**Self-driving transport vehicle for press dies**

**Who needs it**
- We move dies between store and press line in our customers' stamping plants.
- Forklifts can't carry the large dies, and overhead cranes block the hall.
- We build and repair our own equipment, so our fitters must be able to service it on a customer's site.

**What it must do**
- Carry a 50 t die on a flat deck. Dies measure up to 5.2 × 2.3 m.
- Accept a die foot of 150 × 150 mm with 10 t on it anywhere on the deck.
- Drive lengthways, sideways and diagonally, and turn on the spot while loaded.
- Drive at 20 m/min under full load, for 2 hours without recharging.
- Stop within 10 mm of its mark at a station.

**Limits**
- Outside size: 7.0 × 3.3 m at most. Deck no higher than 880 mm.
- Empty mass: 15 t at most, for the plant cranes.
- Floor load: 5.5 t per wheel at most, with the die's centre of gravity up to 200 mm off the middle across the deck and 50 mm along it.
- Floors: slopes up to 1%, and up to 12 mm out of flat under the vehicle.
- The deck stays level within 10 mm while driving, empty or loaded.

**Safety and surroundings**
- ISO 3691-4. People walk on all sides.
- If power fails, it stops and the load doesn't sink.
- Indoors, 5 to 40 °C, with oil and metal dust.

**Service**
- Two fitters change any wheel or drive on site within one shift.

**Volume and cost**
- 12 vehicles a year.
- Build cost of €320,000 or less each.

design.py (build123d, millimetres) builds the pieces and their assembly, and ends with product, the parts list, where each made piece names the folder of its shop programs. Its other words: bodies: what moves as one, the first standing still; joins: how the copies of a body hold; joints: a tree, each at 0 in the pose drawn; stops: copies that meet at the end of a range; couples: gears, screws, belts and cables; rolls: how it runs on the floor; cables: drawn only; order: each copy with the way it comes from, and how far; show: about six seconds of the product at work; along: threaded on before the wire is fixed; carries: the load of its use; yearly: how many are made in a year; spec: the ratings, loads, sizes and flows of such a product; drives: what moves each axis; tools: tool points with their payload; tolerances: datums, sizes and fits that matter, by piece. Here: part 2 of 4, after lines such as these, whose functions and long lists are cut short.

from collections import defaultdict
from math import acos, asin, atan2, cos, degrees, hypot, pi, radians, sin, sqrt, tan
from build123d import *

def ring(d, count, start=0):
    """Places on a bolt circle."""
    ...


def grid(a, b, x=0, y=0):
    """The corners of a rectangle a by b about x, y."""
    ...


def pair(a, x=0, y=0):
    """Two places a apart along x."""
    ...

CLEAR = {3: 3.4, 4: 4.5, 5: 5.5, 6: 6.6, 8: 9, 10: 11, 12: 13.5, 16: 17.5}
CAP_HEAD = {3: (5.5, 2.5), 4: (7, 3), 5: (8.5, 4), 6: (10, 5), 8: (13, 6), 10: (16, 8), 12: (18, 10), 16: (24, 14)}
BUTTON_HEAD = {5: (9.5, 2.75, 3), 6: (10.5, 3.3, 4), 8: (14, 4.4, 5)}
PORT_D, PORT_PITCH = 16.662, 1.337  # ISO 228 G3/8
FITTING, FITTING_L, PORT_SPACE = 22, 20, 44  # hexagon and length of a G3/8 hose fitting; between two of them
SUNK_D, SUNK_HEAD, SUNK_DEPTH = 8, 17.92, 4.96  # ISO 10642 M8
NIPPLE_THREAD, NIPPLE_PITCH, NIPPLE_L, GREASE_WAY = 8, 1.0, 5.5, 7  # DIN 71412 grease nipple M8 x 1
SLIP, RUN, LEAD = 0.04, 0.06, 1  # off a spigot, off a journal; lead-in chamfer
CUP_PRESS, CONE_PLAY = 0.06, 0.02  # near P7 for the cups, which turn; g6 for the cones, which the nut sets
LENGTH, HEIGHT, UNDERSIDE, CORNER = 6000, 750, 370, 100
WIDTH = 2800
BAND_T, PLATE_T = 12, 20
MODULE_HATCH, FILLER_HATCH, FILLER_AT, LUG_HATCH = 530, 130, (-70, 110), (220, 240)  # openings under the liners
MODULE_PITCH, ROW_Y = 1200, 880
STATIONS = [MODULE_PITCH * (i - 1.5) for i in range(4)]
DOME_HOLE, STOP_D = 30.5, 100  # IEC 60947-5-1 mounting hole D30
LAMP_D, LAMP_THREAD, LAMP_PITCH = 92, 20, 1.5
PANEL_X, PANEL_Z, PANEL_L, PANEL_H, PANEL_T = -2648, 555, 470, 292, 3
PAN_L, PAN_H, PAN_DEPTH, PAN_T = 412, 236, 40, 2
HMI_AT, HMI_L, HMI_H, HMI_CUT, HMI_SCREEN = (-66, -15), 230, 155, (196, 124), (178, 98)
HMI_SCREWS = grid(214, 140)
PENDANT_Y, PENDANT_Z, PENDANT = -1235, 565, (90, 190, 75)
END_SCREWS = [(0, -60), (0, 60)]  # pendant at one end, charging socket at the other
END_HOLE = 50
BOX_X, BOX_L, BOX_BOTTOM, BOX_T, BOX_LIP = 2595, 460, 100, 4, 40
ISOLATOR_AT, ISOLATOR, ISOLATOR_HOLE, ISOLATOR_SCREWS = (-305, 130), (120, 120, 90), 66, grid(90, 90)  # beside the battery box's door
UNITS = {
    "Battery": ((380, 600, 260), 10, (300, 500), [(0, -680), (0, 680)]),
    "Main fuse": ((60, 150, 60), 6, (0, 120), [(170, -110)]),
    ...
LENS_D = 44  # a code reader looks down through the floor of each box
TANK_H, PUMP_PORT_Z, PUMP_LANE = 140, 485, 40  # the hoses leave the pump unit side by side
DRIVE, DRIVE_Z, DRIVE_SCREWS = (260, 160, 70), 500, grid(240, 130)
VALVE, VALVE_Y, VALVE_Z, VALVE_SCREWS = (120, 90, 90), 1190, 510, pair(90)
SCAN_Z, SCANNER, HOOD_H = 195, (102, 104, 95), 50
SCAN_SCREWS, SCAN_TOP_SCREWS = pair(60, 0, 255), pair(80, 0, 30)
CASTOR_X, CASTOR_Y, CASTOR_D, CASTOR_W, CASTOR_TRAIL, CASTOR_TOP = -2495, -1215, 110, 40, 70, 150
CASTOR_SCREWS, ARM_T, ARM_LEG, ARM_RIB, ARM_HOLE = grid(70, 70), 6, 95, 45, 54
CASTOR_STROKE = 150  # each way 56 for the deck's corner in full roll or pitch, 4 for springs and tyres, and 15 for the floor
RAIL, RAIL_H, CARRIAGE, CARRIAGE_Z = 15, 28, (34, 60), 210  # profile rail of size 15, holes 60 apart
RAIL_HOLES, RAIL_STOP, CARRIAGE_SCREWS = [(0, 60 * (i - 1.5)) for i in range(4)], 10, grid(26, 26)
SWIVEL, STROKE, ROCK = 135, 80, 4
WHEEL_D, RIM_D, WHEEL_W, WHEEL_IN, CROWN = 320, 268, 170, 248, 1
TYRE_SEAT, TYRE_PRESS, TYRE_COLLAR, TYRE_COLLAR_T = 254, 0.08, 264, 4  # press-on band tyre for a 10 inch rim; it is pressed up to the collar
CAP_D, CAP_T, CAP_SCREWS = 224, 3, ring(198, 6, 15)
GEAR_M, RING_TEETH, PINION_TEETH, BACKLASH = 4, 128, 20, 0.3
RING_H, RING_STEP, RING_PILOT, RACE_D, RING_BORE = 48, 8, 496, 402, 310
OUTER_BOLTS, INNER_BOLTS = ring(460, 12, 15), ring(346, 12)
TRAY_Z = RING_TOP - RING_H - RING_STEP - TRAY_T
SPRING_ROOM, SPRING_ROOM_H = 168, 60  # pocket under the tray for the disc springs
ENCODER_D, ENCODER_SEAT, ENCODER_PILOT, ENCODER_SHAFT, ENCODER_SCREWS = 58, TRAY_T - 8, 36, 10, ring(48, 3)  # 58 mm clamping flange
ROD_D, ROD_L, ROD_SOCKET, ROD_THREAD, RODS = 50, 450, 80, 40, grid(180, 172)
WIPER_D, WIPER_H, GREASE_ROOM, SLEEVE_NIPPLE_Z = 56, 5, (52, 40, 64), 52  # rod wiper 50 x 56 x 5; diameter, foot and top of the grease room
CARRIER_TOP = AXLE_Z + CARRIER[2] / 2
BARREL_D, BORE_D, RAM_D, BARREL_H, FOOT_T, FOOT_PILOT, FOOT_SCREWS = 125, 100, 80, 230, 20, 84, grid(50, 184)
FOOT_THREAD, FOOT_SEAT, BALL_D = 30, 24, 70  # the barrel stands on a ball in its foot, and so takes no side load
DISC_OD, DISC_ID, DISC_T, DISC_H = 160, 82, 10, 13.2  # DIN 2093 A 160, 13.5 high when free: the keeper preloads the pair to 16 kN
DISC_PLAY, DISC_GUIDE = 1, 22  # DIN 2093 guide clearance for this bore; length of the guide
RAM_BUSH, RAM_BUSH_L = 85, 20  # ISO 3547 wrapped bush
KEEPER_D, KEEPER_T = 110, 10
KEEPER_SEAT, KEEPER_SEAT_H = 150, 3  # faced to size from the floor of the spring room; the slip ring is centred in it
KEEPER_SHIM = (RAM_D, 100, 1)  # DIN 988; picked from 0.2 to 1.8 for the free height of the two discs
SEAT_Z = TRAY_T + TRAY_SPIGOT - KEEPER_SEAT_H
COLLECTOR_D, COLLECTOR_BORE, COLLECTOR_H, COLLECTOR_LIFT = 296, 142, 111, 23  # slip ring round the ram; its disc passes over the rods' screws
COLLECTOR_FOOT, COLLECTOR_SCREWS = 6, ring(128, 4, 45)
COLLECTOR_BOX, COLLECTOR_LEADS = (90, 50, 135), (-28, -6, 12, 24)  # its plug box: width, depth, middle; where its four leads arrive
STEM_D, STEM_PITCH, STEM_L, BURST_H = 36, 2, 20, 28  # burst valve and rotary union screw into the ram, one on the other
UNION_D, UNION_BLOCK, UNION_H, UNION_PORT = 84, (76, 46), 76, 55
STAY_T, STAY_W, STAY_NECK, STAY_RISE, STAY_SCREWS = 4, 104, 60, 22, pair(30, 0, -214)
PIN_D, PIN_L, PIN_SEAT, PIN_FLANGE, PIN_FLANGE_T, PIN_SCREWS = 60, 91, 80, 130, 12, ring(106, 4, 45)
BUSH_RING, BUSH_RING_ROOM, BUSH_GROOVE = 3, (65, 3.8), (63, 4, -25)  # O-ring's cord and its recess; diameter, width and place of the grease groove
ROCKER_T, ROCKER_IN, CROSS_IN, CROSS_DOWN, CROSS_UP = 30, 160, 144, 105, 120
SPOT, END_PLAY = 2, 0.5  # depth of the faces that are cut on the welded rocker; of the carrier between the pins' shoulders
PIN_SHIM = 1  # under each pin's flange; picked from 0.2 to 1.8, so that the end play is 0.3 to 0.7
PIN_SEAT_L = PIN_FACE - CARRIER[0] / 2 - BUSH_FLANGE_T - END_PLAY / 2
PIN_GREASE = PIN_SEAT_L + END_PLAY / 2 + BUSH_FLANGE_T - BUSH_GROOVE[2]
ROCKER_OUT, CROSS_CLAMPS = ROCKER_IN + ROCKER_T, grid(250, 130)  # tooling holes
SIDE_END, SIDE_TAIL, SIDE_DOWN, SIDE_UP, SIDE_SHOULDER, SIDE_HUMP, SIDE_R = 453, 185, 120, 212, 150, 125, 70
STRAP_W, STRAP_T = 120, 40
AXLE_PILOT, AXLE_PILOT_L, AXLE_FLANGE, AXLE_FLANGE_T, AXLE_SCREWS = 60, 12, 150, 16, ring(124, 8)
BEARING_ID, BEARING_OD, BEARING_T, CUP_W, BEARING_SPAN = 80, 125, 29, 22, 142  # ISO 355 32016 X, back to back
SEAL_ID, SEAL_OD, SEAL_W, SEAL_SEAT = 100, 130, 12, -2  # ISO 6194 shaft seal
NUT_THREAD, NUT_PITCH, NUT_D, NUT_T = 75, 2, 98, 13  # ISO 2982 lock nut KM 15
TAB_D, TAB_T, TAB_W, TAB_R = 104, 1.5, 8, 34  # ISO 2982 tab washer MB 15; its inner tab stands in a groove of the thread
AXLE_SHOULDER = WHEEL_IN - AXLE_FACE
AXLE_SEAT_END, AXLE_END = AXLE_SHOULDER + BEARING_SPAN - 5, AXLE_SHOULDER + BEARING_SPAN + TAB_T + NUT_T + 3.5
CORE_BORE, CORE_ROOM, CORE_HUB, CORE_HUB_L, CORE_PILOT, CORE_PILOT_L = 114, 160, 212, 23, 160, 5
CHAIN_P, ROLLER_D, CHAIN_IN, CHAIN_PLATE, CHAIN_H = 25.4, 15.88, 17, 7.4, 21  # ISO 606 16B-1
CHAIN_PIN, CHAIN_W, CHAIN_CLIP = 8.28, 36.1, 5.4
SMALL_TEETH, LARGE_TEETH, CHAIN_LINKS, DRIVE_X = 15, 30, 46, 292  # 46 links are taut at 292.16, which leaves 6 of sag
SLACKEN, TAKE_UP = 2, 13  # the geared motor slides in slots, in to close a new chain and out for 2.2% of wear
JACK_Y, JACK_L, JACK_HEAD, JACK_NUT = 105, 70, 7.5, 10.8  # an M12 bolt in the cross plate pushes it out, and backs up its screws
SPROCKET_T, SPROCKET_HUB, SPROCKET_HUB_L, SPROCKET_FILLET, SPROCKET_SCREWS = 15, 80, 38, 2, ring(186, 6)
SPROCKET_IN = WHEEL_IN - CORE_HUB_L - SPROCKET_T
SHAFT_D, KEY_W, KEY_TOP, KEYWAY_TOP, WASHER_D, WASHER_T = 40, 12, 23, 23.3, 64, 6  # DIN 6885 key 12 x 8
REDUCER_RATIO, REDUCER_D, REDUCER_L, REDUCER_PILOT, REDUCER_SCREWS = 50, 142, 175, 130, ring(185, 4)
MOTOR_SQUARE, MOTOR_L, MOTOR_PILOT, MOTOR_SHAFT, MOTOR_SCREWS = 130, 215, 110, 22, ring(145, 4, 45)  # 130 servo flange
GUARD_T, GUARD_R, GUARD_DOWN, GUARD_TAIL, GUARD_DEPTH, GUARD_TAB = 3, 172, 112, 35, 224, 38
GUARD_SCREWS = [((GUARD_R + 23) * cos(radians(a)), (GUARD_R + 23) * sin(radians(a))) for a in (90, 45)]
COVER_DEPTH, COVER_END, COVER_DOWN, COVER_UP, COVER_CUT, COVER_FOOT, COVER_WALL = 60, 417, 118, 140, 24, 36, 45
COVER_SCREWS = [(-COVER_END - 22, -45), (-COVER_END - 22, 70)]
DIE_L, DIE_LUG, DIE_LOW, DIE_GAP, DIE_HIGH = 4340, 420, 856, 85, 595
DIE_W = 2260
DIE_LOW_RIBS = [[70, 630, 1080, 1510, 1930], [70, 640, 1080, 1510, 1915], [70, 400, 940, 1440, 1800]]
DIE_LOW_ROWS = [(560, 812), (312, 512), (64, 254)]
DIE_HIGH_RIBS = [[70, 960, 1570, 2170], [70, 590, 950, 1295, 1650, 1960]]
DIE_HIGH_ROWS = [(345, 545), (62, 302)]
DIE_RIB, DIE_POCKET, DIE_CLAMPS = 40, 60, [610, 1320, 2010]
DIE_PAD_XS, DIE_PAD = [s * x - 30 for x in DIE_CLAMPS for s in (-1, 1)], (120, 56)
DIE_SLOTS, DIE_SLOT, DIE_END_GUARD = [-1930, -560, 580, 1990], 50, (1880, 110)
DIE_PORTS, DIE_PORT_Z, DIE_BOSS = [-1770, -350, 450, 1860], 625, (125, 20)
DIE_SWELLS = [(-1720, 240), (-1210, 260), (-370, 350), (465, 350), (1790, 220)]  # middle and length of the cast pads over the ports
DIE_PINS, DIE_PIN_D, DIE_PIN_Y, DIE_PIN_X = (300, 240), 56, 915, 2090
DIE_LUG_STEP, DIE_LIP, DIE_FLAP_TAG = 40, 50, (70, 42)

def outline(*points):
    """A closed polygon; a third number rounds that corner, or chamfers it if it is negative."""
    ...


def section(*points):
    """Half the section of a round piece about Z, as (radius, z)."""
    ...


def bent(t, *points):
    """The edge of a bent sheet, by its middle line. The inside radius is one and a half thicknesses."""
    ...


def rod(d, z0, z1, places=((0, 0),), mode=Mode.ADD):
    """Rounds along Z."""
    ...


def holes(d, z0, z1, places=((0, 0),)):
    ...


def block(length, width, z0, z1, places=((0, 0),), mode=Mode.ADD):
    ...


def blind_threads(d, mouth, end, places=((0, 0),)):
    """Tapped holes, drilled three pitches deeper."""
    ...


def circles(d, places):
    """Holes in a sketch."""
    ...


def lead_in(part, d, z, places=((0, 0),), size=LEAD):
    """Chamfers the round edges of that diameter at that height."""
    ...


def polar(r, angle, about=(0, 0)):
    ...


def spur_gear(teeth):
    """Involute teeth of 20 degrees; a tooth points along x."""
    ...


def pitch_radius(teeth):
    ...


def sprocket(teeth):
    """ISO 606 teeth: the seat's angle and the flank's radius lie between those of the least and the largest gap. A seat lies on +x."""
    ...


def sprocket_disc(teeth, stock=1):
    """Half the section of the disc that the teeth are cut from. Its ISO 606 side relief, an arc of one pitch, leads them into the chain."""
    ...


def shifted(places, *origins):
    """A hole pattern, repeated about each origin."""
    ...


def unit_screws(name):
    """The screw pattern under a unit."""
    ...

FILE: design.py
def make_rocker_pin():
    """Its shoulder takes the bush's thrust. Grease goes in on the axis, and out to the groove in the bush."""
    r, seat, flange = (PIN_D - RUN) / 2, (PIN_SEAT - SLIP) / 2, PIN_FLANGE / 2
    with BuildPart() as pin:
        revolve(section((0, -PIN_L), (r, -PIN_L, -2 * LEAD), (r, -PIN_SEAT_L, 1.5), (seat, -PIN_SEAT_L, -LEAD), (seat, 0, 0.8), (flange, 0),
                        (flange, PIN_FLANGE_T, -LEAD), (0, PIN_FLANGE_T)))
        holes(CLEAR[10], 0, PIN_FLANGE_T, PIN_SCREWS)
        holes(NIPPLE_THREAD, PIN_FLANGE_T - 10, PIN_FLANGE_T)
        holes(GREASE_WAY, -PIN_GREASE - 4, PIN_FLANGE_T)
        with Locations(Plane.YZ):
            holes(GREASE_WAY - 3, 0, r, [(0, -PIN_GREASE)])
    return pin.part


def make_pin_shim():
    with BuildPart() as shim:
        rod(PIN_FLANGE, 0, PIN_SHIM)
        holes(PIN_SEAT + 2, 0, PIN_SHIM)
        holes(CLEAR[10], 0, PIN_SHIM, PIN_SCREWS)
    return shim.part


SLOT_X, SLOT_TRAVEL, REDUCER_SLOT = -DRIVE_X - (TAKE_UP - SLACKEN) / 2, TAKE_UP + SLACKEN, REDUCER_PILOT + 0.2


def make_side_plate():
    """Its origin lies on the wheel's axis; z points out to the wheel."""
    with BuildPart() as plate:
        with BuildSketch():
            add(outline((-SIDE_END, 15 - SIDE_DOWN, SIDE_R), (-DRIVE_X, -SIDE_DOWN), (SIDE_TAIL, -SIDE_DOWN, 10), (SIDE_TAIL, SIDE_SHOULDER, 30),
                        (SIDE_HUMP, SIDE_UP, 30), (-SIDE_HUMP, SIDE_UP, 30), (-SIDE_END, SIDE_SHOULDER, SIDE_R)))
            circles(AXLE_PILOT, [(0, 0)])
            circles(12, AXLE_SCREWS)
            with Locations((SLOT_X, 0)):
                SlotCenterToCenter(SLOT_TRAVEL, REDUCER_SLOT, mode=Mode.SUBTRACT)
                with Locations(*REDUCER_SCREWS):
                    SlotCenterToCenter(SLOT_TRAVEL, CLEAR[12], mode=Mode.SUBTRACT)
            circles(8, GUARD_SCREWS + COVER_SCREWS)
        extrude(amount=ROCKER_T)
        holes(AXLE_FLANGE + 4, ROCKER_T - SPOT, ROCKER_T)
        lead_in(plate, AXLE_PILOT, ROCKER_T - SPOT)
    return plate.part


def make_cross_plate():
    with BuildPart() as plate:
        with BuildSketch():
            with Locations((0, (CROSS_UP - CROSS_DOWN) / 2)):
                Rectangle(2 * ROCKER_IN, CROSS_UP + CROSS_DOWN)
            circles(PIN_SEAT, [(0, 0)])
            circles(10, PIN_SCREWS)
            circles(12, [(JACK_Y, 0)])
            circles(CLEAR[8], CROSS_CLAMPS)
        extrude(amount=ROCKER_T)
        holes(PIN_FLANGE + 4, ROCKER_T - SPOT, ROCKER_T)
        lead_in(plate, PIN_SEAT, ROCKER_T - SPOT)
    return plate.part


def make_stop_strap():
    """Ties the side plates; the carrier's lower edges meet it at each end of the rocker's range."""
    with BuildPart() as strap:
        block(STRAP_W, 2 * ROCKER_IN, 0, STRAP_T)
    return strap.part


# ================================================================ wheel and its drive
def tab_groove(seat, end):
    """A keyway along a lock nut's thread, from the tab washer's seat out through the end."""
    with BuildSketch(Plane.YZ.offset(TAB_R)) as groove:
        with Locations((0, (seat + end) / 2)):
            SlotCenterToCenter(end - seat + 1, TAB_W, rotation=90)
    extrude(groove.sketch, NUT_THREAD / 2, mode=Mode.SUBTRACT)


def make_stub_axle():
    pilot, flange, seal, seat, thread = (AXLE_PILOT - SLIP) / 2, AXLE_FLANGE / 2, SEAL_ID / 2, (BEARING_ID - CONE_PLAY) / 2, NUT_THREAD / 2
    relief = thread - 0.75 * NUT_PITCH
    with BuildPart() as axle:
        revolve(section((0, -AXLE_PILOT_L), (pilot, -AXLE_PILOT_L, -LEAD), (pilot, 0, 0.8), (flange, 0), (flange, AXLE_FLANGE_T, -LEAD),
                        (seal, AXLE_FLANGE_T, 2),
                        (seal, AXLE_SHOULDER, -LEAD), (seat, AXLE_SHOULDER, 1.5), (seat, AXLE_SEAT_END, -LEAD), (relief, AXLE_SEAT_END),
                        (relief, AXLE_SEAT_END + 4),
                        (thread, AXLE_SEAT_END + 4), (thread, AXLE_END, -1.5), (0, AXLE_END)))
        holes(CLEAR[12], 0, AXLE_FLANGE_T + 2, AXLE_SCREWS)
        tab_groove(AXLE_SHOULDER + BEARING_SPAN, AXLE_END)
    return axle.part


def make_wheel_core():
    """z = 0 is the tyre's inner face."""
    rim, cup, nose, cap = (TYRE_SEAT + TYRE_PRESS) / 2, (BEARING_OD - CUP_PRESS) / 2, -CORE_HUB_L - CORE_PILOT_L, WHEEL_W - CAP_T
    pilot, outer_cup = (CORE_PILOT - SLIP) / 2, BEARING_SPAN - BEARING_T
    with BuildPart() as core:
        revolve(section((SEAL_OD / 2, nose, -LEAD), (pilot, nose, -LEAD), (pilot, -CORE_HUB_L), (CORE_HUB / 2, -CORE_HUB_L, -LEAD),
                        (CORE_HUB / 2, -TYRE_COLLAR_T), (TYRE_COLLAR / 2, -TYRE_COLLAR_T, -LEAD), (TYRE_COLLAR / 2, 0), (rim, 0),
                        (rim, WHEEL_W, -LEAD), (CAP_D / 2 + 0.5, WHEEL_W), (CAP_D / 2 + 0.5, cap), (CORE_ROOM / 2, cap),
                        (CORE_ROOM / 2, BEARING_SPAN - 4),
                        (cup, BEARING_SPAN - 4, -LEAD), (cup, outer_cup), (CORE_BORE / 2, outer_cup), (CORE_BORE / 2, BEARING_T), (cup, BEARING_T),
                        (cup, SEAL_SEAT, -LEAD), (SEAL_OD / 2, SEAL_SEAT)))
        blind_threads(6, cap, cap - 12, CAP_SCREWS)
        blind_threads(10, -CORE_HUB_L, -CORE_HUB_L + 20, SPROCKET_SCREWS)
    return core.part


def make_hub_cover():
    with BuildPart() as cover:
        rod(CAP_D, 0, CAP_T)
        holes(CLEAR[6], 0, CAP_T, CAP_SCREWS)
    return cover.part


def make_wheel_sprocket():
    with BuildPart() as wheel:
        revolve(sprocket_disc(LARGE_TEETH))
        extrude(sprocket(LARGE_TEETH), SPROCKET_T, dir=(0, 0, 1), mode=Mode.INTERSECT)
        holes(CORE_PILOT, 0, SPROCKET_T)
        holes(CLEAR[10], 0, SPROCKET_T, SPROCKET_SCREWS)
    return wheel.part


def make_drive_sprocket():
    with BuildPart() as wheel:
        revolve(sprocket_disc(SMALL_TEETH))
        extrude(sprocket(SMALL_TEETH), SPROCKET_T, dir=(0, 0, 1), mode=Mode.INTERSECT)
        rod(SPROCKET_HUB, -SPROCKET_HUB_L, 0)
        fillet([e for e in wheel.edges().filter_by(GeomType.CIRCLE) if e.arc_center.length < 0.01 and abs(2 * e.radius - SPROCKET_HUB) < 0.01], SPROCKET_FILLET)
        holes(SHAFT_D, -SPROCKET_HUB_L, SPROCKET_T)
        lead_in(wheel, SHAFT_D, -SPROCKET_HUB_L)
        block(KEYWAY_TOP, KEY_W, -SPROCKET_HUB_L, SPROCKET_T, [(KEYWAY_TOP / 2, 0)], Mode.SUBTRACT)
    return wheel.part


def make_end_washer():
    with BuildPart() as washer:
        rod(WASHER_D, 0, WASHER_T)
        holes(CLEAR[12], 0, WASHER_T)
    return washer.part


def make_mudguard():
    """Half an octagon over the wheel; z = 0 lies on the side plate, and the chain's side is cut back."""
    t, mid = GUARD_T, GUARD_R + GUARD_T / 2
    half, root = mid * tan(pi / 8), 4 * GUARD_T
    path = [(mid, GUARD_TAIL), (mid, half), (half, mid), (-half, mid), (-mid, half), (-mid, -GUARD_DOWN)]
    with BuildPart() as guard:
        extrude(Plane.XY.offset(root) * bent(t, *path), GUARD_DEPTH - root, dir=(0, 0, 1))
        block(mid, 3 * mid, 0, COVER_DEPTH - t, [(-half + 10 - mid / 2, 0)], Mode.SUBTRACT)
        for x, y in GUARD_SCREWS:
            across = Plane(origin=(0, 0, 0), x_dir=(x, y, 0), z_dir=(y, -x, 0))
            extrude(across * bent(t, (mid, root + t), (mid, t / 2), (GUARD_R + GUARD_TAB, t / 2)), 35, both=True)
        holes(CLEAR[8], 0, t, GUARD_SCREWS)
    return guard.part


def make_chain_cover():
    """z = 0 lies on the side plate, and the origin on the wheel's axis."""
    t, face = GUARD_T, COVER_DEPTH - GUARD_T / 2
    left, right, low, high, cut = -COVER_END + 3.5 * t, -GUARD_R - t - 2, 3.5 * t - COVER_DOWN, COVER_UP - 3.5 * t, COVER_CUT
    with BuildPart() as cover:
        extrude(Plane.XY.offset(COVER_DEPTH - t) * outline((left, low, -cut), (right, low), (right, high), (left, high, -cut)), t, dir=(0, 0, 1))
        wall = bent(t, (left + t, face), (t / 2 - COVER_END, face), (t / 2 - COVER_END, t / 2), (-COVER_END - COVER_FOOT, t / 2))
        extrude(Plane.XZ.offset(-low - cut) * wall, high - low - 2 * cut, dir=(0, 1, 0))
        lips = bent(t, (t / 2 - COVER_DOWN, COVER_DEPTH - COVER_WALL), (t / 2 - COVER_DOWN, face), (COVER_UP - t / 2, face),
                    (COVER_UP - t / 2, COVER_DEPTH - COVER_WALL))
        extrude(Plane.YZ.offset(left + cut) * lips, right - left - cut, dir=(1, 0, 0))
        holes(CLEAR[8], 0, t, COVER_SCREWS)
    return cover.part


# ================================================================ bought parts
def hex_socket(across, z, depth):
    with BuildSketch(Plane.XY.offset(z)) as socket:
        RegularPolygon(across / 2, 6, major_radius=False)
    extrude(socket.sketch, -depth, mode=Mode.SUBTRACT)


def make_cap_screw(d, length):
    head, key = CAP_HEAD[d]
    with BuildPart() as screw:
        rod(d, -length, 0)
        rod(head, 0, d)
        hex_socket(key, d, 0.55 * d)
    return screw.part


def make_button_screw(d, length):
    head, height, key = BUTTON_HEAD[d]
    with BuildPart() as screw:
        revolve(section((0, -length), (d / 2, -length), (d / 2, 0), (head / 2, 0), (head / 2, 0.15 * height), (0.4 * head, 0.65 * height), (0.65 * key, height),
                        (0, height)))
        hex_socket(key, height, 0.6 * height)
    return screw.part


def make_set_screw(d, length):
    with BuildPart() as screw:
        rod(d, -length, 0)
        hex_socket(2.5, 0, 3)
    return screw.part


def hexagon(across, z0, z1, places=((0, 0),)):
    with Locations(*[(x, y, z0) for x, y in places]):
        add(Solid.extrude(Face(Wire.make_polygon(ring(across / cos(pi / 6), 6))), (0, 0, z1 - z0)))


def make_sunk_screw(d, length):
    with BuildPart() as screw:
        revolve(section((0, -length), (d / 2, -length), (d / 2, -SUNK_DEPTH), (SUNK_HEAD / 2, 0), (0, 0)))
        hex_socket(5, 0, 3)
    return screw.part


def make_hex_bolt(d, length):
    with BuildPart() as bolt:
        rod(d, -length, 0)
        hexagon(1.5 * d, 0, JACK_HEAD)
    return bolt.part


def make_flange_bolt(d, length):
    with BuildPart() as bolt:
        rod(d, -length, 0)
        rod(26, 0, 2.5)
        hexagon(16, 2.5, 11.5)
    return bolt.part


def make_grease_nipple():
    """Angled; its head looks along y."""
    with BuildPart() as nipple:
        rod(NIPPLE_THREAD, -NIPPLE_L, 0)
        block(9, 9, 0, 12)
        with Locations(Plane.XZ):
            rod(4.5, -10, 0, [(0, 7.5)])
            rod(6.5, -14, -10, [(0, 7.5)])
    return nipple.part


def make_wiper():
    with BuildPart() as wiper:
        revolve(section((ROD_D / 2 + 1.5, 0), (WIPER_D / 2, 0), (WIPER_D / 2, WIPER_H), (ROD_D / 2 + 1.5, WIPER_H), (ROD_D / 2 + 0.4, WIPER_H + 3),
                        (ROD_D / 2 - 0.2, WIPER_H + 3), (ROD_D / 2 - 0.2, WIPER_H + 2), (ROD_D / 2 + 1, WIPER_H - 2)))
    return wiper.part


def make_bush_ring():
    with BuildPart() as seal:
        Torus((PIN_D + BUSH_RING) / 2, BUSH_RING / 2)
    return seal.part


def make_ram_bush():
    with BuildPart() as bush:
        revolve(section((RAM_D / 2 + 0.05, 0), (RAM_BUSH / 2 + 0.02, 0, -LEAD), (RAM_BUSH / 2 + 0.02, RAM_BUSH_L), (RAM_D / 2 + 0.05, RAM_BUSH_L)))
    return bush.part


def make_tab_washer():
    """One outer tab is bent up into a slot of the nut."""
    with BuildPart() as washer:
        with BuildSketch():
            Circle(TAB_D / 2 - 7)
            with PolarLocations(TAB_D / 2 - 5, 12):
                Rectangle(10, TAB_W - 1)
            Circle(NUT_THREAD / 2 + 0.1, mode=Mode.SUBTRACT)
            with Locations((TAB_R + 0.5, 0)):
                Rectangle(5, TAB_W - 0.3, align=(Align.MIN, Align.CENTER))
            with Locations((NUT_D / 2 - 1.5, 0)):
                Rectangle(10, TAB_W, align=(Align.MIN, Align.CENTER), mode=Mode.SUBTRACT)
        extrude(amount=TAB_T)
        block(TAB_T, TAB_W - 1, 0, 7, [(NUT_D / 2 - 1.5 - TAB_T / 2, 0)])
    return washer.part


def make_nut(d, across, height):
    with BuildPart() as nut:
        with BuildSketch():
            RegularPolygon(across / 2, 6, major_radius=False)
            circles(d, [(0, 0)])
        extrude(amount=height)
    return nut.part


def make_outer_ring():
    """z = 0 lies on the pad."""
    race, ball = RACE_D / 2, -(RING_H + RING_STEP) / 2
    with BuildPart() as outer:
        extrude(Plane.XY.offset(-RING_H).rotated((0, 0, 180 / RING_TEETH)) * spur_gear(RING_TEETH), RING_H - RING_STEP, dir=(0, 0, 1))
        rod(RING_PILOT - 2 * SLIP, -RING_STEP, 0)
        revolve(section((0, 0), (race, 0), (race, ball + 10), (race + 10, ball), (race, ball - 10), (race, -RING_H), (0, -RING_H)), mode=Mode.SUBTRACT)
        holes(16, -RING_H, 0, OUTER_BOLTS)
    return outer.part


def make_inner_ring():
    race, ball, low = RACE_D / 2 - 0.05, -(RING_H + RING_STEP) / 2, -RING_H - RING_STEP
    with BuildPart() as inner:
        revolve(section((RING_BORE / 2, -RING_STEP), (race, -RING_STEP), (race, ball + 10), (race + 10, ball), (race, ball - 10), (race, low),
                        (RING_BORE / 2, low)))
        holes(16, low, low + 32, INNER_BOLTS)
    return inner.part


def make_encoder():
    with BuildPart() as encoder:
        rod(ENCODER_D, -62, 0)
        rod(ENCODER_PILOT - SLIP, 0, 10)
        holes(ENCODER_SHAFT + SLIP, -20, 10)
        holes(4, -10, 0, ENCODER_SCREWS)
        rod(14, -74, -62)
    return encoder.part


def make_encoder_shaft():
    with BuildPart() as shaft:
        rod(ENCODER_SHAFT, -20, 30)
        block(2, ENCODER_SHAFT, 12, 30, [(ENCODER_SHAFT / 2, 0)], Mode.SUBTRACT)
    return shaft.part


PISTON_H, PISTON_Z, PLUG_R, PLUG_TOP, BARREL_Z = 50, 60 + STROKE / 2, 84, 85, 38
RAM_SEAT = TRAY_Z + SPRING_ROOM_H - 2 * DISC_H - CARRIER_TOP
RAM_SHOULDER = TRAY_Z + SEAT_Z + KEEPER_SHIM[2] - CARRIER_TOP
RAM_TOP = RAM_SHOULDER + KEEPER_T + TAB_T + NUT_T + 3.5
UNION_Z = CARRIER_TOP + RAM_TOP + BURST_H
UNION_PORTS = pair(PORT_SPACE, 0, UNION_PORT + 18)


def make_cylinder_foot():
    with BuildPart() as foot:
        block(86, 216, 0, FOOT_T)
        rod(FOOT_PILOT - SLIP, 1 - FOOT_SEAT, FOOT_T + 12)
        with Locations((0, 0, FOOT_T)):
            Sphere(BALL_D / 2, mode=Mode.SUBTRACT)
        holes(CLEAR[12], 0, FOOT_T, FOOT_SCREWS)
    return foot.part


def make_cylinder_barrel():
    with BuildPart() as barrel:
        rod(BARREL_D, BARREL_Z, BARREL_H)
        with Locations((0, 0, FOOT_T)):
            Sphere(BALL_D / 2)
        block(24, 40, BARREL_Z + 10, PLUG_TOP, [(0, PLUG_R - 8)])  # the stroke sensor's plug
        holes(BORE_D, PISTON_Z - STROKE / 2, PISTON_Z + PISTON_H + STROKE / 2)
        holes(RAM_D, PISTON_Z, BARREL_H)
    return barrel.part


def make_cylinder_ram():
    """Both sides of the piston are fed through the rod, from its top."""
    with BuildPart() as ram:
        rod(BORE_D - RUN, PISTON_Z, PISTON_Z + PISTON_H)
        rod(RAM_D - RUN, PISTON_Z, RAM_SHOULDER)
        rod(DISC_OD + 2, RAM_SEAT - 22, RAM_SEAT)
        rod(DISC_ID - DISC_PLAY, RAM_SEAT, RAM_SEAT + DISC_GUIDE)
        rod(NUT_THREAD, RAM_SHOULDER, RAM_TOP)
        tab_groove(RAM_SHOULDER + KEEPER_T, RAM_TOP)
        holes(STEM_D, RAM_TOP - STEM_L - 6, RAM_TOP)
    return ram.part


def make_burst_valve():
    with BuildPart() as valve:
        rod(STEM_D, -STEM_L, 0)
        hexagon(60, 0, BURST_H)
        holes(STEM_D, BURST_H - STEM_L - 3, BURST_H)
    return valve.part


def make_union_spindle():
    """It is tightened by the socket in its top."""
    with BuildPart() as spindle:
        rod(STEM_D, -STEM_L, 0)
        rod(50, 0, 12)
        rod(44 - RUN, 12, 18 + UNION_H)
        rod(56 - RUN, 30.05, 39.95)
        hex_socket(17, 18 + UNION_H, 12)
    return spindle.part


def make_union_housing():
    """Its two hose fittings look along -y."""
    width, reach = UNION_BLOCK
    with BuildPart() as housing:
        rod(UNION_D, 18, 18 + UNION_H)
        block(width, reach, 18, 18 + UNION_H, [(0, -reach / 2)])
        with Locations(Plane.XZ):
            hexagon(FITTING, reach, reach + FITTING_L, UNION_PORTS)
        holes(44, 18, 18 + UNION_H)
        holes(56, 30, 40)
    return housing.part


def make_collector_rotor():
    """z = 0 lies in the keeper's seat; its leads hang from its disc."""
    with BuildPart() as rotor:
        rod(KEEPER_SEAT - SLIP, 0, COLLECTOR_H)
        rod(COLLECTOR_D - 4, COLLECTOR_LIFT, COLLECTOR_LIFT + 6)
        rod(KEEPER_SEAT + 12 - RUN, 60.05, 69.95)
        holes(COLLECTOR_BORE, COLLECTOR_FOOT, COLLECTOR_H)
        holes(KEEPER_D + 4, 0, COLLECTOR_FOOT)
        holes(CLEAR[6], 0, COLLECTOR_FOOT, COLLECTOR_SCREWS)
    return rotor.part


def make_collector_stator():
    """The plug box looks along y, and two lugs stand beside the union stay."""
    width, depth, middle = COLLECTOR_BOX
    with BuildPart() as stator:
        rod(COLLECTOR_D, COLLECTOR_LIFT + 7, COLLECTOR_H)
        block(width, depth, COLLECTOR_H - 10, COLLECTOR_H + 20, [(0, middle)])
        block(10, 30, COLLECTOR_H, COLLECTOR_H + 8, pair(STAY_NECK + 11, 0, -122))
        holes(KEEPER_SEAT, 0, COLLECTOR_H)
        holes(KEEPER_SEAT + 12, 60, 70)
    return stator.part


def make_keeper_shim():
    bore, outside, t = KEEPER_SHIM
    with BuildPart() as shim:
        rod(outside, 0, t)
        holes(bore, 0, t)
    return shim.part


def make_disc_spring():
    """The narrow edge lies on z = 0."""
    inner, outer, rise = DISC_ID / 2, DISC_OD / 2, DISC_H - DISC_T
    with BuildPart() as disc:
        revolve(section((inner, 0), (inner + 4, 0), (outer, rise), (outer, DISC_H), (outer - 4, DISC_H), (inner, DISC_T)))
    return disc.part


def make_tyre():
    """The tread is crowned, which eases its edges and its scrub."""
    rim, tread = RIM_D / 2, WHEEL_D / 2
    with BuildPart() as tyre:
        with BuildSketch(Plane.XZ) as half:
            with BuildLine():
                Polyline((tread - CROWN, LEAD + 2), (rim, LEAD), (rim, WHEEL_W - LEAD), (tread - CROWN, WHEEL_W - LEAD - 2))
                ThreePointArc((tread - CROWN, LEAD + 2), (tread, WHEEL_W / 2), (tread - CROWN, WHEEL_W - LEAD - 2))
            make_face()
            fillet(half.vertices().group_by(Axis.X)[-1], 5)
        revolve()
    return tyre.part


def make_tyre_band():
    # As it sits, stretched: the band is sold 0.4 under its seat
    with BuildPart() as band:
        revolve(section((TYRE_SEAT / 2, 0, -LEAD), (RIM_D / 2, 0), (RIM_D / 2, WHEEL_W), (TYRE_SEAT / 2, WHEEL_W, -LEAD)))
    return band.part


def make_bearing_cone():
    """Inner ring with its rollers; its back face lies on z = 0."""
    with BuildPart() as cone:
        revolve(section((BEARING_ID / 2, 0, -1.5), (52, 0), (52, 3), (59.4, 3), (53.95, BEARING_T), (BEARING_ID / 2, BEARING_T)))
    return cone.part


def make_bearing_cup():
    with BuildPart() as cup:
        revolve(section((58.6, BEARING_T - CUP_W), (BEARING_OD / 2, BEARING_T - CUP_W), (BEARING_OD / 2, BEARING_T, -1.5), (54, BEARING_T)))
    return cup.part


def make_hub_seal():
    inner, outer = SEAL_ID / 2, SEAL_OD / 2
    with BuildPart() as seal:
        revolve(section((inner + 3, -SEAL_W), (outer, -SEAL_W), (outer, 0, -LEAD), (outer - 3, 0), (outer - 3, 3 - SEAL_W), (inner + 4, 3 - SEAL_W),
                        (inner + 3, -4), (inner, -4), (inner, -7)))
    return seal.part


def make_lock_nut():
    with BuildPart() as nut:
        rod(NUT_D, 0, NUT_T)
        holes(NUT_THREAD, 0, NUT_T)
        with PolarLocations(NUT_D / 2, 4):
            Box(7, 8, 2 * NUT_T, mode=Mode.SUBTRACT)
    return nut.part


SHAFT_SHOULDER = SPROCKET_IN - SPROCKET_HUB_L - ROCKER_IN
SHAFT_END = SPROCKET_IN + SPROCKET_T - 2 - ROCKER_IN


def make_reducer_housing():
    """z = 0 lies on the side plate's inner face."""
    with BuildPart() as housing:
        with BuildSketch():
            Rectangle(160, 160, rotation=45)
            Circle(105, mode=Mode.INTERSECT)
        extrude(amount=-20)
        rod(REDUCER_PILOT - SLIP, 0, 10)
        rod(REDUCER_D, 45 - REDUCER_L, -20)
        block(MOTOR_SQUARE, MOTOR_SQUARE, -REDUCER_L, 45 - REDUCER_L)
        holes(55, -REDUCER_L, 10)
        holes(100, -90, -50)
        holes(70, -120, -105)
        holes(MOTOR_PILOT, -REDUCER_L, 7 - REDUCER_L)
        holes(12, -20, 0, REDUCER_SCREWS)
        holes(8, -REDUCER_L, 18 - REDUCER_L, MOTOR_SCREWS)
    return housing.part


def make_reducer_output():
    with BuildPart() as shaft:
        rod(100 - RUN, -89.95, -50.05)
        rod(55 - RUN, -51, SHAFT_SHOULDER)
        rod(SHAFT_D - 0.02, SHAFT_SHOULDER, SHAFT_END)
        block(8, KEY_W - 0.02, SHAFT_SHOULDER + 3, SHAFT_END - 3, [(KEY_TOP - 4, 0)])
        holes(12, SHAFT_END - 42, SHAFT_END)
    return shaft.part


def make_reducer_input():
    with BuildPart() as hub:
        rod(55 - RUN, 10 - REDUCER_L, -90.5)
        rod(70 - RUN, -119.95, -105.05)
        holes(MOTOR_SHAFT, 10 - REDUCER_L, 60 - REDUCER_L)
        block(8, 6, 10 - REDUCER_L, 60 - REDUCER_L, [(10, 0)], Mode.SUBTRACT)
    return hub.part


MOTOR_FLANGE_T, MOTOR_PLUG = 12, (0, 92, 50 - MOTOR_L)


def make_motor_stator():
    """z = 0 is the flange's face; brake and encoder lie in the rear cap."""
    with BuildPart() as stator:
        with BuildSketch():
            RectangleRounded(MOTOR_SQUARE, MOTOR_SQUARE, 10)
        extrude(amount=-MOTOR_FLANGE_T)
        with BuildSketch():
            RegularPolygon(62, 8, major_radius=False, rotation=22.5)
        extrude(amount=40 - MOTOR_L)
        revolve(section((0, 40 - MOTOR_L), (62, 40 - MOTOR_L), (62, -MOTOR_L, 8), (0, -MOTOR_L)))
        rod(MOTOR_PILOT - SLIP, 0, 5)
        block(40, 40, MOTOR_PLUG[2] - 20, MOTOR_PLUG[2] + 20, [(0, MOTOR_PLUG[1] - 20)])
        holes(71, -125, -25)
        holes(MOTOR_SHAFT + RUN, -190, 5)
        holes(CLEAR[8], -MOTOR_FLANGE_T, 0, MOTOR_SCREWS)
    return stator.part


def make_motor_plate():
    """The rating plate on the rear cap."""
    with BuildPart() as plate:
        with BuildSketch():
            RectangleRounded(84, 44, 3)
        extrude(amount=-0.8)
    return plate.part


def make_motor_rotor():
    with BuildPart() as rotor:
        rod(70, -124.95, -25.05)
        rod(MOTOR_SHAFT, -188, 55)
        block(6, 6, 12, 52, [(10.5, 0)])  # DIN 6885 key 6 x 6
    return rotor.part


def make_chain():
    """The rollers on their pins, between two rows of link plates; the connecting link's pins are longer."""
    large, small = pitch_radius(LARGE_TEETH), pitch_radius(SMALL_TEETH)
    lean = asin((large - small) / DRIVE_X)

    def loop(grow):
        touch = [polar(r + grow, s * (pi / 2 + lean), (x, 0)) for x, r in ((0, large), (-DRIVE_X, small)) for s in (1, -1)]
        with BuildSketch() as sketch:
            with BuildLine():
                ThreePointArc(touch[0], (large + grow, 0), touch[1])
                ThreePointArc(touch[2], (-DRIVE_X - small - grow, 0), touch[3])
                Line(touch[0], touch[2])
                Line(touch[1], touch[3])
            make_face()
        return sketch.sketch

    rollers = [polar(large, 2 * pi * i / LARGE_TEETH) for i in range(-8, 9)]
    seated = [polar(small, pi + 2 * pi * i / SMALL_TEETH, (-DRIVE_X, 0)) for i in range(-3, 4)]
    (x0, y0), (x1, y1), free = rollers[-1], seated[0], (CHAIN_LINKS - len(rollers) - len(seated)) // 2 + 1
    rollers += seated + [(x0 + (x1 - x0) * i / free, s * (y0 + (y1 - y0) * i / free)) for i in range(1, free) for s in (1, -1)]
    with BuildPart() as chain:
        for side in (1, -1):
            extrude(Plane.XY.offset(side * CHAIN_IN / 2) * (loop(CHAIN_H / 2) - loop(-CHAIN_H / 2)), CHAIN_PLATE, dir=(0, 0, side))
        rod(ROLLER_D, -CHAIN_IN / 2, CHAIN_IN / 2, rollers)
        rod(CHAIN_PIN, -CHAIN_W / 2, CHAIN_W / 2, rollers)
        rod(CHAIN_PIN, 0, CHAIN_W / 2 + CHAIN_CLIP, rollers[:2])
    return chain.part


def dome(d, z0, straight, height):
    """The section of a round cap."""
    with BuildSketch(Plane.XZ) as sketch:
        with BuildLine():
            Polyline((0, z0 + height), (0, z0), (d / 2, z0), (d / 2, z0 + straight))
            Spline((d / 2, z0 + straight), (0.354 * d, z0 + 0.293 * straight + 0.707 * height), (0, z0 + height), tangents=((0, 1), (-1, 0)))
        make_face()
    return sketch.sketch

def make_palm_switch():
    with BuildPart() as switch:
        rod(86, 0, 18)
        rod(30, -55, 0)
        rod(24, 18, 30)
    return switch.part


def make_palm_cap():
    with BuildPart() as cap:
        revolve(dome(STOP_D, 22, 8, 44))
        holes(24, 22, 30)
    return cap.part


def make_lamp():
    with BuildPart() as lamp:
        revolve(dome(LAMP_D, 0, 12, 46))
        rod(LAMP_THREAD, -30, 0)
    return lamp.part


def make_touch_panel():
    with BuildPart() as panel:
        with BuildSketch():
            RectangleRounded(HMI_L, HMI_H, 6)
        extrude(amount=10)
        chamfer(panel.edges().group_by(Axis.Z)[-1], 2)
        block(HMI_CUT[0] - 3, HMI_CUT[1] - 3, -36, 0)
        block(*HMI_SCREEN, 7, 10, mode=Mode.SUBTRACT)
        holes(4, 0, 7, HMI_SCREWS)
    return panel.part


def make_screen():
    with BuildPart() as screen:
        block(*HMI_SCREEN, 7, 9)
    return screen.part


def make_control(kind):
    """A device for a 22 mm panel hole."""
    with BuildPart() as device:
        rod(22, -42, 0)
        if kind == "stop":
            rod(60, 0, 1.5)
            rod(28, 1.5, 14)
        elif kind == "button":
            revolve(section((0, 0), (15, 0), (15, 10, -1.5), (11.5, 10), (11.5, 12, 1), (0, 12)))
        elif kind == "key":
            revolve(section((0, 0), (15, 0), (15, 10, -1.5), (0, 10)))
            block(2.5, 9, 10, 18)
        elif kind == "selector":
            rod(30, 0, 10)
            block(7, 28, 10, 26)
            block(30, 16, 0, 1.5, [(0, 20)])
        else:
            with BuildSketch():
                RectangleRounded(34, 34, 4, rotation=45)
            extrude(amount=3)
            rod(28, 3, 18)
    return device.part


def make_key_bow():
    with BuildPart() as bow:
        with BuildSketch(Plane.YZ):
            with Locations((0, 31)):
                RectangleRounded(26, 26, 9)
        extrude(amount=3, both=True)
    return bow.part


def make_rescue_inlet():
    """With its screw cap on."""
    with BuildPart() as inlet:
        rod(30, -45, 0)
        rod(46, 0, 4)
        rod(40, 4, 24)
    return inlet.part


def make_stop_cap():
    with BuildPart() as cap:
        revolve(dome(40, 14, 6, 16))
    return cap.part


def end_fitting(depth, pocket):
    """A case on an end band, with its lead-through."""
    with BuildPart() as case:
        with BuildSketch():
            RectangleRounded(*PENDANT[:2], 10)
        extrude(amount=depth)
        fillet(case.edges().group_by(Axis.Z)[-1], 5)
        rod(END_HOLE - 4, -BAND_T - 20, 0)
        holes(CLEAR[6], 0, depth, END_SCREWS)
        holes(14, 6, depth, END_SCREWS)
        block(*pocket, depth - 3, depth, mode=Mode.SUBTRACT)
    return case.part


def make_pendant():
    return end_fitting(PENDANT[2], (60, 80))


def make_charging_socket():
    return end_fitting(14, (64, 64))


def make_scanner():
    """Its back lies on z = 0, and it hangs head down, with its case along +y from the scan plane's rim at y = 0."""
    width, depth, height = SCANNER
    with BuildPart() as scanner:
        extrude(Plane.XZ * outline((-width / 2, 0), (width / 2, 0), (width / 2, depth, 30), (-width / 2, depth, 30)), height, dir=(0, 1, 0))
        holes(6, 0, 10, shifted(SCAN_SCREWS, (0, -SCAN_Z)))
    return scanner.part


def make_scanner_window():
    with BuildPart() as hood:
        revolve(section((0, 0), (44, 0), (49, 12), (49, HOOD_H - 12), (42, HOOD_H, 3), (0, HOOD_H)))
    return hood.part


def make_scanner_plug():
    with BuildPart() as plug:
        with BuildSketch():
            RectangleRounded(92, 70, 12)
        extrude(amount=30)
    return plug.part


def make_castor_head():
    with BuildPart() as head:
        with BuildSketch():
            RectangleRounded(96, 96, 10)
        extrude(amount=-10)
        rod(80, -18, -10)
        holes(20, -18, 0)
        holes(8, -18, 0, CASTOR_SCREWS)
    return head.part


def make_castor_encoder():
    with BuildPart() as encoder:
        revolve(section((0, 0), (25, 0), (25, 100, -3), (0, 100)))
    return encoder.part


def make_castor_fork():
    axle, top = CASTOR_D / 2 - CASTOR_TOP, -18.05
    with BuildPart() as fork:
        extrude(Plane.XZ * outline((-42, top), (48, top), (CASTOR_TRAIL + 30, axle - 22, 22), (CASTOR_TRAIL - 22, axle - 22, 15), (-42, top - 22)),
                CASTOR_W / 2 + 8, both=True)
        block(300, CASTOR_W + 2, top - 10, -CASTOR_TOP, mode=Mode.SUBTRACT)
        rod(20 - RUN, top, -0.05)
        with Locations(Plane.XZ):
            rod(30, -CASTOR_W / 2 - 8, CASTOR_W / 2 + 8, [(-48, top - 28)])  # the boss on the fork's nose
            rod(16 - RUN, -CASTOR_W / 2 - 14, CASTOR_W / 2 + 14, [(CASTOR_TRAIL, axle)])
    return fork.part


def make_castor_wheel():
    w, r = CASTOR_W / 2, CASTOR_D / 2
    with BuildPart() as wheel:
        revolve(section((8, -w), (20, -w), (24, 5 - w), (42, 5 - w), (46, -w), (r, -w, 6), (r, w, 6), (46, w), (42, w - 5), (24, w - 5), (20, w), (8, w)))
    return wheel.part


def make_rail():
    end = (CARRIAGE[1] + CASTOR_STROKE) / 2
    with BuildPart() as rail:
        block(RAIL, 2 * (end + RAIL_STOP), 0, RAIL)
        block(RAIL, RAIL_STOP, RAIL, RAIL + 8, [(0, s * (end + RAIL_STOP / 2)) for s in (-1, 1)])
        with Locations((0, 0, 10.5)):
            block(3, 2 * (end + RAIL_STOP), -1.5, 1.5, pair(RAIL), Mode.SUBTRACT)
        holes(CLEAR[4], 0, RAIL, RAIL_HOLES)
        holes(7.5, 9.7, RAIL, RAIL_HOLES)
    return rail.part


def make_carriage():
    with BuildPart() as carriage:
        block(*CARRIAGE, 4.5, RAIL_H)
        block(RAIL + 0.1, CARRIAGE[1], 0, RAIL + 0.05, mode=Mode.SUBTRACT)
        block(2.9, CARRIAGE[1], 9.05, 11.95, pair(RAIL))
        holes(4, RAIL_H - 5, RAIL_H, CARRIAGE_SCREWS)
    return carriage.part


def make_servo_drive():
    length, width, depth = DRIVE
    with BuildPart() as drive:
        block(length, width, 0, 6)
        block(length - 44, width - 10, 6, depth - 12)
        block(4, width - 10, depth - 12, depth, [(24 * i, 0) for i in range(-4, 5)])
        holes(CLEAR[6], 0, 6, DRIVE_SCREWS)
    return drive.part


# The accumulator lies on the block's outer face: 218 are free before its gas valve, for the charging head, which is put on from under the side band
ACCUMULATOR_AT, COIL_D, COIL_H, COILS = (0, 0, VALVE[2]), 30, 35, pair(36, 0, VALVE[2] / 2)
CYLINDER_PORTS = pair(PORT_SPACE, VALVE[2] / 2)  # under the block: out from the web, and along it
SUPPLY_PORTS = grid(PORT_SPACE, PORT_SPACE, VALVE[2] / 2)  # toward the spine: pressure, return, and two links to other blocks


def make_valve_block():
    length, height, depth = VALVE
    with BuildPart() as valve:
        block(length, height, 0, depth)
        holes(CLEAR[10], 0, depth, VALVE_SCREWS)
        holes(18, 15, depth, VALVE_SCREWS)
        holes(PORT_D, depth - 16, depth)
        with Locations(Plane.XZ.offset(-height / 2)):
            rod(COIL_D, -COIL_H, 0, COILS)
        with Locations(Plane.XZ.offset(height / 2)):
            hexagon(FITTING, 0, FITTING_L, [(v, u) for u, v in CYLINDER_PORTS])
        with Locations(Plane.ZY.offset(length / 2)):
            hexagon(FITTING, 0, FITTING_L, SUPPLY_PORTS)
    return valve.part


def make_accumulator():
    with BuildPart() as vessel:
        revolve(section((0, -14), (PORT_D / 2, -14), (PORT_D / 2, 0), (20, 0), (20, 16), (58, 16, 36), (58, 140, 45), (12, 140), (12, 152), (0, 152)))
    return vessel.part


def make_grommet(d, t):
    """Its flange lies on z = 0, and its bead catches under the plate."""
    bore, seat = d / 2 - 3, d / 2
    with BuildPart() as grommet:
        revolve(section((bore, -t - 3), (seat - 1, -t - 3), (seat + 0.8, -t), (seat, -t), (seat, 0), (seat + 4, 0), (seat + 4, 3, -LEAD), (bore, 3, -LEAD)))
    return grommet.part


def make_edging(length, width, radius):
    """Lines a cable window, as a grommet does."""
    with BuildPart() as edging:
        for grow, z0, z1, mode in ((4, 0, 3, Mode.ADD), (0, -PLATE_T, 0, Mode.ADD), (0.8, -PLATE_T - 2, -PLATE_T, Mode.ADD),
                                   (-3, -PLATE_T - 2, 3, Mode.SUBTRACT)):
            with BuildSketch(Plane.XY.offset(z0)):
                RectangleRounded(length + 2 * grow, width + 2 * grow, radius + grow)
            extrude(amount=z1 - z0, mode=mode)
    return edging.part


def make_antenna():
    with BuildPart() as antenna:
        revolve(dome(60, 0, 8, 24))
        rod(22, -20, 0)
    return antenna.part


def make_isolator():
    """It stands behind the wall, and its handle looks out through it."""
    length, width, depth = ISOLATOR
    with BuildPart() as switch:
        with BuildSketch():
            RectangleRounded(length, width, 10)
        extrude(amount=-depth)
        rod(ISOLATOR_HOLE - 2, 0, 14)
        block(16, ISOLATOR_HOLE - 6, 14, 40)
        holes(6, -18, 0, ISOLATOR_SCREWS)
    return switch.part


def make_unit(name):
    """A cased unit that is screwed on from below, with what stands on its lid."""
    (length, width, height), screw = UNITS[name][:2]
    with BuildPart() as unit:
        with BuildSketch():
            RectangleRounded(length, width, 6)
        if name == "Pump unit":
            extrude(amount=TANK_H)
            rod(150, TANK_H, height, [(-70, -90)])
            block(120, 340, TANK_H, height, [(90, 0)])
            rod(50, TANK_H, height, [FILLER_AT])
        elif name.lower().endswith("contactor"):
            extrude(amount=30)
            rod(length - 4, 30, height)
        else:
            extrude(amount=height)
            chamfer(unit.edges().group_by(Axis.Z)[-1], 3)
        if name == "Code reader":
            rod(LENS_D, 1 - BOX_T, 0)
        holes(screw, 0, 3 * screw, unit_screws(name))
    return unit.part


def die_pockets(ribs, rows):
    """Middle in x and in z, length and height of each cored pocket in the side of a die half."""
    found = []
    for xs, (z0, z1) in zip(ribs, rows):
        edges = [-x for x in reversed(xs)] + xs
        found += [((a + b) / 2, (z0 + z1) / 2, b - a - DIE_RIB, z1 - z0) for a, b in zip(edges, edges[1:])]
    return found


def die_half(height, pockets, deep_pockets, pin_z, slots, slot_z):
    side = DIE_W / 2
    with BuildPart() as half:
        with BuildSketch(Plane.XZ):
            with Locations((0, height / 2)):
                RectangleRounded(DIE_L + 60, height, 90)
        extrude(amount=side, both=True)
        with BuildSketch():
            RectangleRounded(DIE_L + 60, DIE_W, 44)
        extrude(amount=height, mode=Mode.INTERSECT)
        with BuildSketch():
            Rectangle(DIE_L + 2 * DIE_LUG - 220, DIE_W - 640)
            with Locations(*pair(DIE_L + 2 * DIE_LUG - 220)):
                RectangleRounded(160, DIE_W - 280, 70)
        extrude(amount=height - DIE_LUG_STEP)
        for z in (0, height - DIE_LUG_STEP - DIE_LIP):
            block(100, DIE_W - 420, z, z + DIE_LIP, pair(DIE_L + 2 * DIE_LUG - 100))
        for face in (Plane.XZ.offset(side), Plane.XZ.offset(-side)):
            for places, depth in ((pockets, DIE_POCKET), (deep_pockets + [(-x, *rest) for x, *rest in deep_pockets], 4 * DIE_POCKET)):
                with BuildSketch(face):
                    for x, z, length, high in places:
                        with Locations((x, z)):
                            RectangleRounded(length, high, 18)
                extrude(amount=depth, both=True, mode=Mode.SUBTRACT)
        block(DIE_SLOT, 2 * DIE_POCKET - 20, *slot_z, [(x, s * side) for x in slots for s in (-1, 1)], Mode.SUBTRACT)
        with Locations(Plane.YZ, Plane.YZ.rotated((0, 0, 180))):
            holes(DIE_PIN_D, DIE_PIN_X - 50, DIE_L / 2 + 230, pair(2 * DIE_PIN_Y, 0, pin_z))
    return half.part


def make_lower_die():
    low, high = DIE_LOW_ROWS[2]
    guards = [(x, (low + high) / 2, DIE_END_GUARD[1], high - low) for x, _ in pair(2 * DIE_END_GUARD[0])]
    width, rise = DIE_BOSS
    with BuildPart() as half:
        add(die_half(DIE_LOW, die_pockets(DIE_LOW_RIBS, DIE_LOW_ROWS) + guards, [(2040, 686, 170, 250), (2040, 305, 170, 430)], DIE_PINS[0],
                     DIE_SLOTS, (0, low)))
        floor = Plane.XZ.offset(DIE_W / 2 - DIE_POCKET)
        with BuildSketch(floor):
            for x, length in DIE_SWELLS:
                with Locations((x, DIE_LOW_ROWS[0][1] - 60)):
                    RectangleRounded(length, 170, 30)
        extrude(amount=rise / 2)
        with BuildSketch(floor):
            with Locations(*[(x, DIE_PORT_Z - 20) for x in DIE_PORTS]):
                RectangleRounded(width, 160, 50)
        extrude(amount=rise)
    return half.part


def make_upper_die():
    """A rib stands back in the deep pocket under each clamping slot."""
    deep, (low, high) = [p for p in die_pockets(DIE_HIGH_RIBS[:1], DIE_HIGH_ROWS[:1]) if p[0] > 0], DIE_HIGH_ROWS[0]
    with BuildPart() as half:
        add(die_half(DIE_HIGH, die_pockets(DIE_HIGH_RIBS, DIE_HIGH_ROWS), deep + [(2070, 182, 170, 240)], DIE_PINS[1],
                     DIE_PAD_XS, (high, DIE_HIGH)))
        block(DIE_RIB, DIE_W - 2 * DIE_POCKET, low, high, [(x, 0) for x in DIE_PAD_XS])
    return half.part


def make_die_spacer():
    with BuildPart() as spacer:
        block(170, DIE_W - 120, 0, DIE_GAP, [(x, 0) for x in (-DIE_L / 2 + 150, -1100, 0, 1100, DIE_L / 2 - 150)])
        block(DIE_L - 200, DIE_W - 500, 0, DIE_GAP)
    return spacer.part


def make_die_flap(length):
    with BuildPart() as flap:
        with BuildSketch():
            RectangleRounded(length - 6, DIE_LOW_ROWS[2][1] - DIE_LOW_ROWS[2][0] - 6, 16)
        extrude(amount=DIE_POCKET - 20)
    return flap.part


def make_die_grille(length, high, columns, rows):
    with BuildPart() as grille:
        with BuildSketch():
            RectangleRounded(length, high, 8)
            with GridLocations(27, 27, columns, rows):
                Circle(11, mode=Mode.SUBTRACT)
            circles(8, grid(length - 22, high - 22))
        extrude(amount=30)
    return grille.part


def make_die_plate(length, high, t=3):
    with BuildPart() as plate:
        with BuildSketch():
            RectangleRounded(length, high, 6)
        extrude(amount=t)
    return plate.part


def make_die_pin():
    """Its inner end stands in a pocket, and carries the keeper."""
    with BuildPart() as pin:
        rod(DIE_PIN_D, 0, DIE_L / 2 + 230 - DIE_PIN_X)
        rod(30, -20, 0)
        rod(DIE_PIN_D - 6, -40, -20)
    return pin.part


def make_die_port():
    with BuildPart() as port:
        rod(60, 0, 12)
        rod(36, 12, 50)
        holes(20, 12, 50)
    return port.part


def make_die_pad():
    with BuildPart() as pad:
        block(*DIE_PAD, 0, 12)
    return pad.part


# ================================================================ where each copy goes, in the order of assembly
X, Y, Z = Vector(1, 0, 0), Vector(0, 1, 0), Vector(0, 0, 1)
HERE, HALF_TURN = Location(), Rot(0, 0, 180)
COPIES, BODIES, ORDER, JOINS, JOINTS, STOPS, COUPLES, DRIVES, TYRES, CABLES = defaultdict(list), defaultdict(list, frame=[]), [], [], [], [], [], [], [], []


def at(x=0, y=0, z=0, up=Z, along=None):
    """A place whose z axis points along up."""
    return Location(Plane((x, y, z), x_dir=along or (Y if abs(up.X) > 0.9 else X), z_dir=up))


def point(place, x=0, y=0, z=0):
    return [round(v, 3) for v in (place * Pos(x, y, z)).position]


def way(place, direction=Z):
    return [round(v, 6) for v in (place * Pos(direction)).position - place.position]


def listed(piece):
    """Screws are set with thread lock, but for the short ones in the touch panel and at the board, and those that set the chains."""
    return f"{piece}, thread lock" if piece in SCREWS and piece not in ("Short screw M4", "Reducer bolt", "Jack bolt") else piece


def copy_of(piece, place, body):
    COPIES[piece].append(place)
    name = f"{listed(piece)}-{len(COPIES[piece])}"
    BODIES[body].append(name)
    return name


def join(kind, first, *others):
    JOINS.extend([first, other, kind] for other in others)


class Bench:
    """Steps of assembly: on the vehicle, or aside as a named group."""

    def __init__(self, name=None, body="frame"):
        self.name, self.body, self.steps = name, body, [] if name else ORDER

    def step(self, names, place, travel, direction=Z):
        self.steps.append({"put": names, "from": way(place, direction * (1 if travel > 0 else -1)), "travel": abs(travel)} if travel else {"put": names})
        return names

    def fit(self, piece, place, travel, body=None, direction=Z):
        """One copy, which comes along its own z axis unless another direction is given."""
        return self.step([copy_of(piece, place, body or self.body)], place, travel, direction)[0]

    def fit_all(self, piece, face, places, travel, body=None, direction=Z):
        """Copies on a pattern, in one step."""
        return self.step([copy_of(piece, face * Pos(*p), body or self.body) for p in places], face, travel, direction)

    def screw(self, piece, face, places, body=None):
        return self.fit_all(piece, face, places, SCREWS[piece][2] + 5, body)

    def bring(self, piece, face, places, *path):
        """Copies that come in round a corner; the path runs from their place outward."""
        self.steps.append({"put": [copy_of(piece, face * Pos(*p), self.body) for p in places], "path": [list(move) for move in path]})

    def unit(self, parts, travel, direction=Z):
        """The parts of one bought unit: (piece, place, body)."""
        return self.step([copy_of(piece, place, body or self.body) for piece, place, body in parts], parts[0][1], travel, direction)

    def take(self, group, place, travel, direction=Z):
        ORDER.append({"group": group.name, "steps": group.steps})
        self.step(["@" + group.name], place, travel, direction)

    def take_round(self, group, *path):
        ORDER.append({"group": group.name, "steps": group.steps})
        self.steps.append({"put": ["@" + group.name], "path": [list(move) for move in path]})


# piece: standard, thread, length; cap screws are of class 12.9
SCREWS = {
    "Ring screw": ("ISO4762", 16, 70),
    "Tray screw": ("ISO4762", 16, 120),
    "Rod screw": ("ISO4762", 16, 55),
    "Post screw": ("ISO4762", 16, 120),
    "Screw M12": ("ISO4762", 12, 40),
    "Reducer bolt": ("DIN6921", 12, 50),
    "Jack bolt": ("ISO4017", 12, JACK_L),
    "Screw M10": ("ISO4762", 10, 30),
    "Box screw": ("ISO4762", 10, 20),
    "Motor screw": ("ISO4762", 8, 25),
    "Guard screw": ("ISO4762", 8, 16),
    "Hub screw": ("ISO4762", 6, 12),
    "Screw M6": ("ISO4762", 6, 16),
    "Liner screw": ("ISO10642", SUNK_D, 20),
    "Screw M4": ("ISO4762", 4, 10),
    "Short screw M4": ("ISO4762", 4, 8),
    "Rail screw": ("ISO4762", 4, 16),
    "Cover screw": ("ISO7380", 5, 12),
    "Set screw": ("ISO4026", 5, 12),
}
UNDER = at(up=-Z, along=X)  # looks down; it turns y round
vehicle = Bench()


def below(places):
    return [(x, -y) for x, y in places]


def corner(sx, sy):
    """On the floor under the middle of a cut corner: x across it, y up, z out."""
    out = Vector(sx, sy, 0).normalized()
    return at(sx * (LENGTH - CORNER) / 2, sy * (WIDTH - CORNER) / 2, 0, out, Z.cross(out))


SIDES = [HERE, HALF_TURN]
MODULES = [Pos(x, -ROW_Y) for x in STATIONS] + [Pos(x, ROW_Y) * HALF_TURN for x in STATIONS]
FACES = [side * at(0, -WIDTH / 2, 0, -Y) for side in SIDES]
ENDS = [side * at(-LENGTH / 2, 0, 0, -X, -Y) for side in SIDES]
CORNERS = [corner(*s) for s in grid(2, 2)]
PANEL = FACES[0] * Pos(PANEL_X, PANEL_Z)
PAN = PANEL * Pos(0, 0, PAN_T - PAN_DEPTH)
BOXES = {"control": HALF_TURN * Pos(BOX_X, 0, BOX_BOTTOM), "battery": Pos(BOX_X, 0, BOX_BOTTOM)}
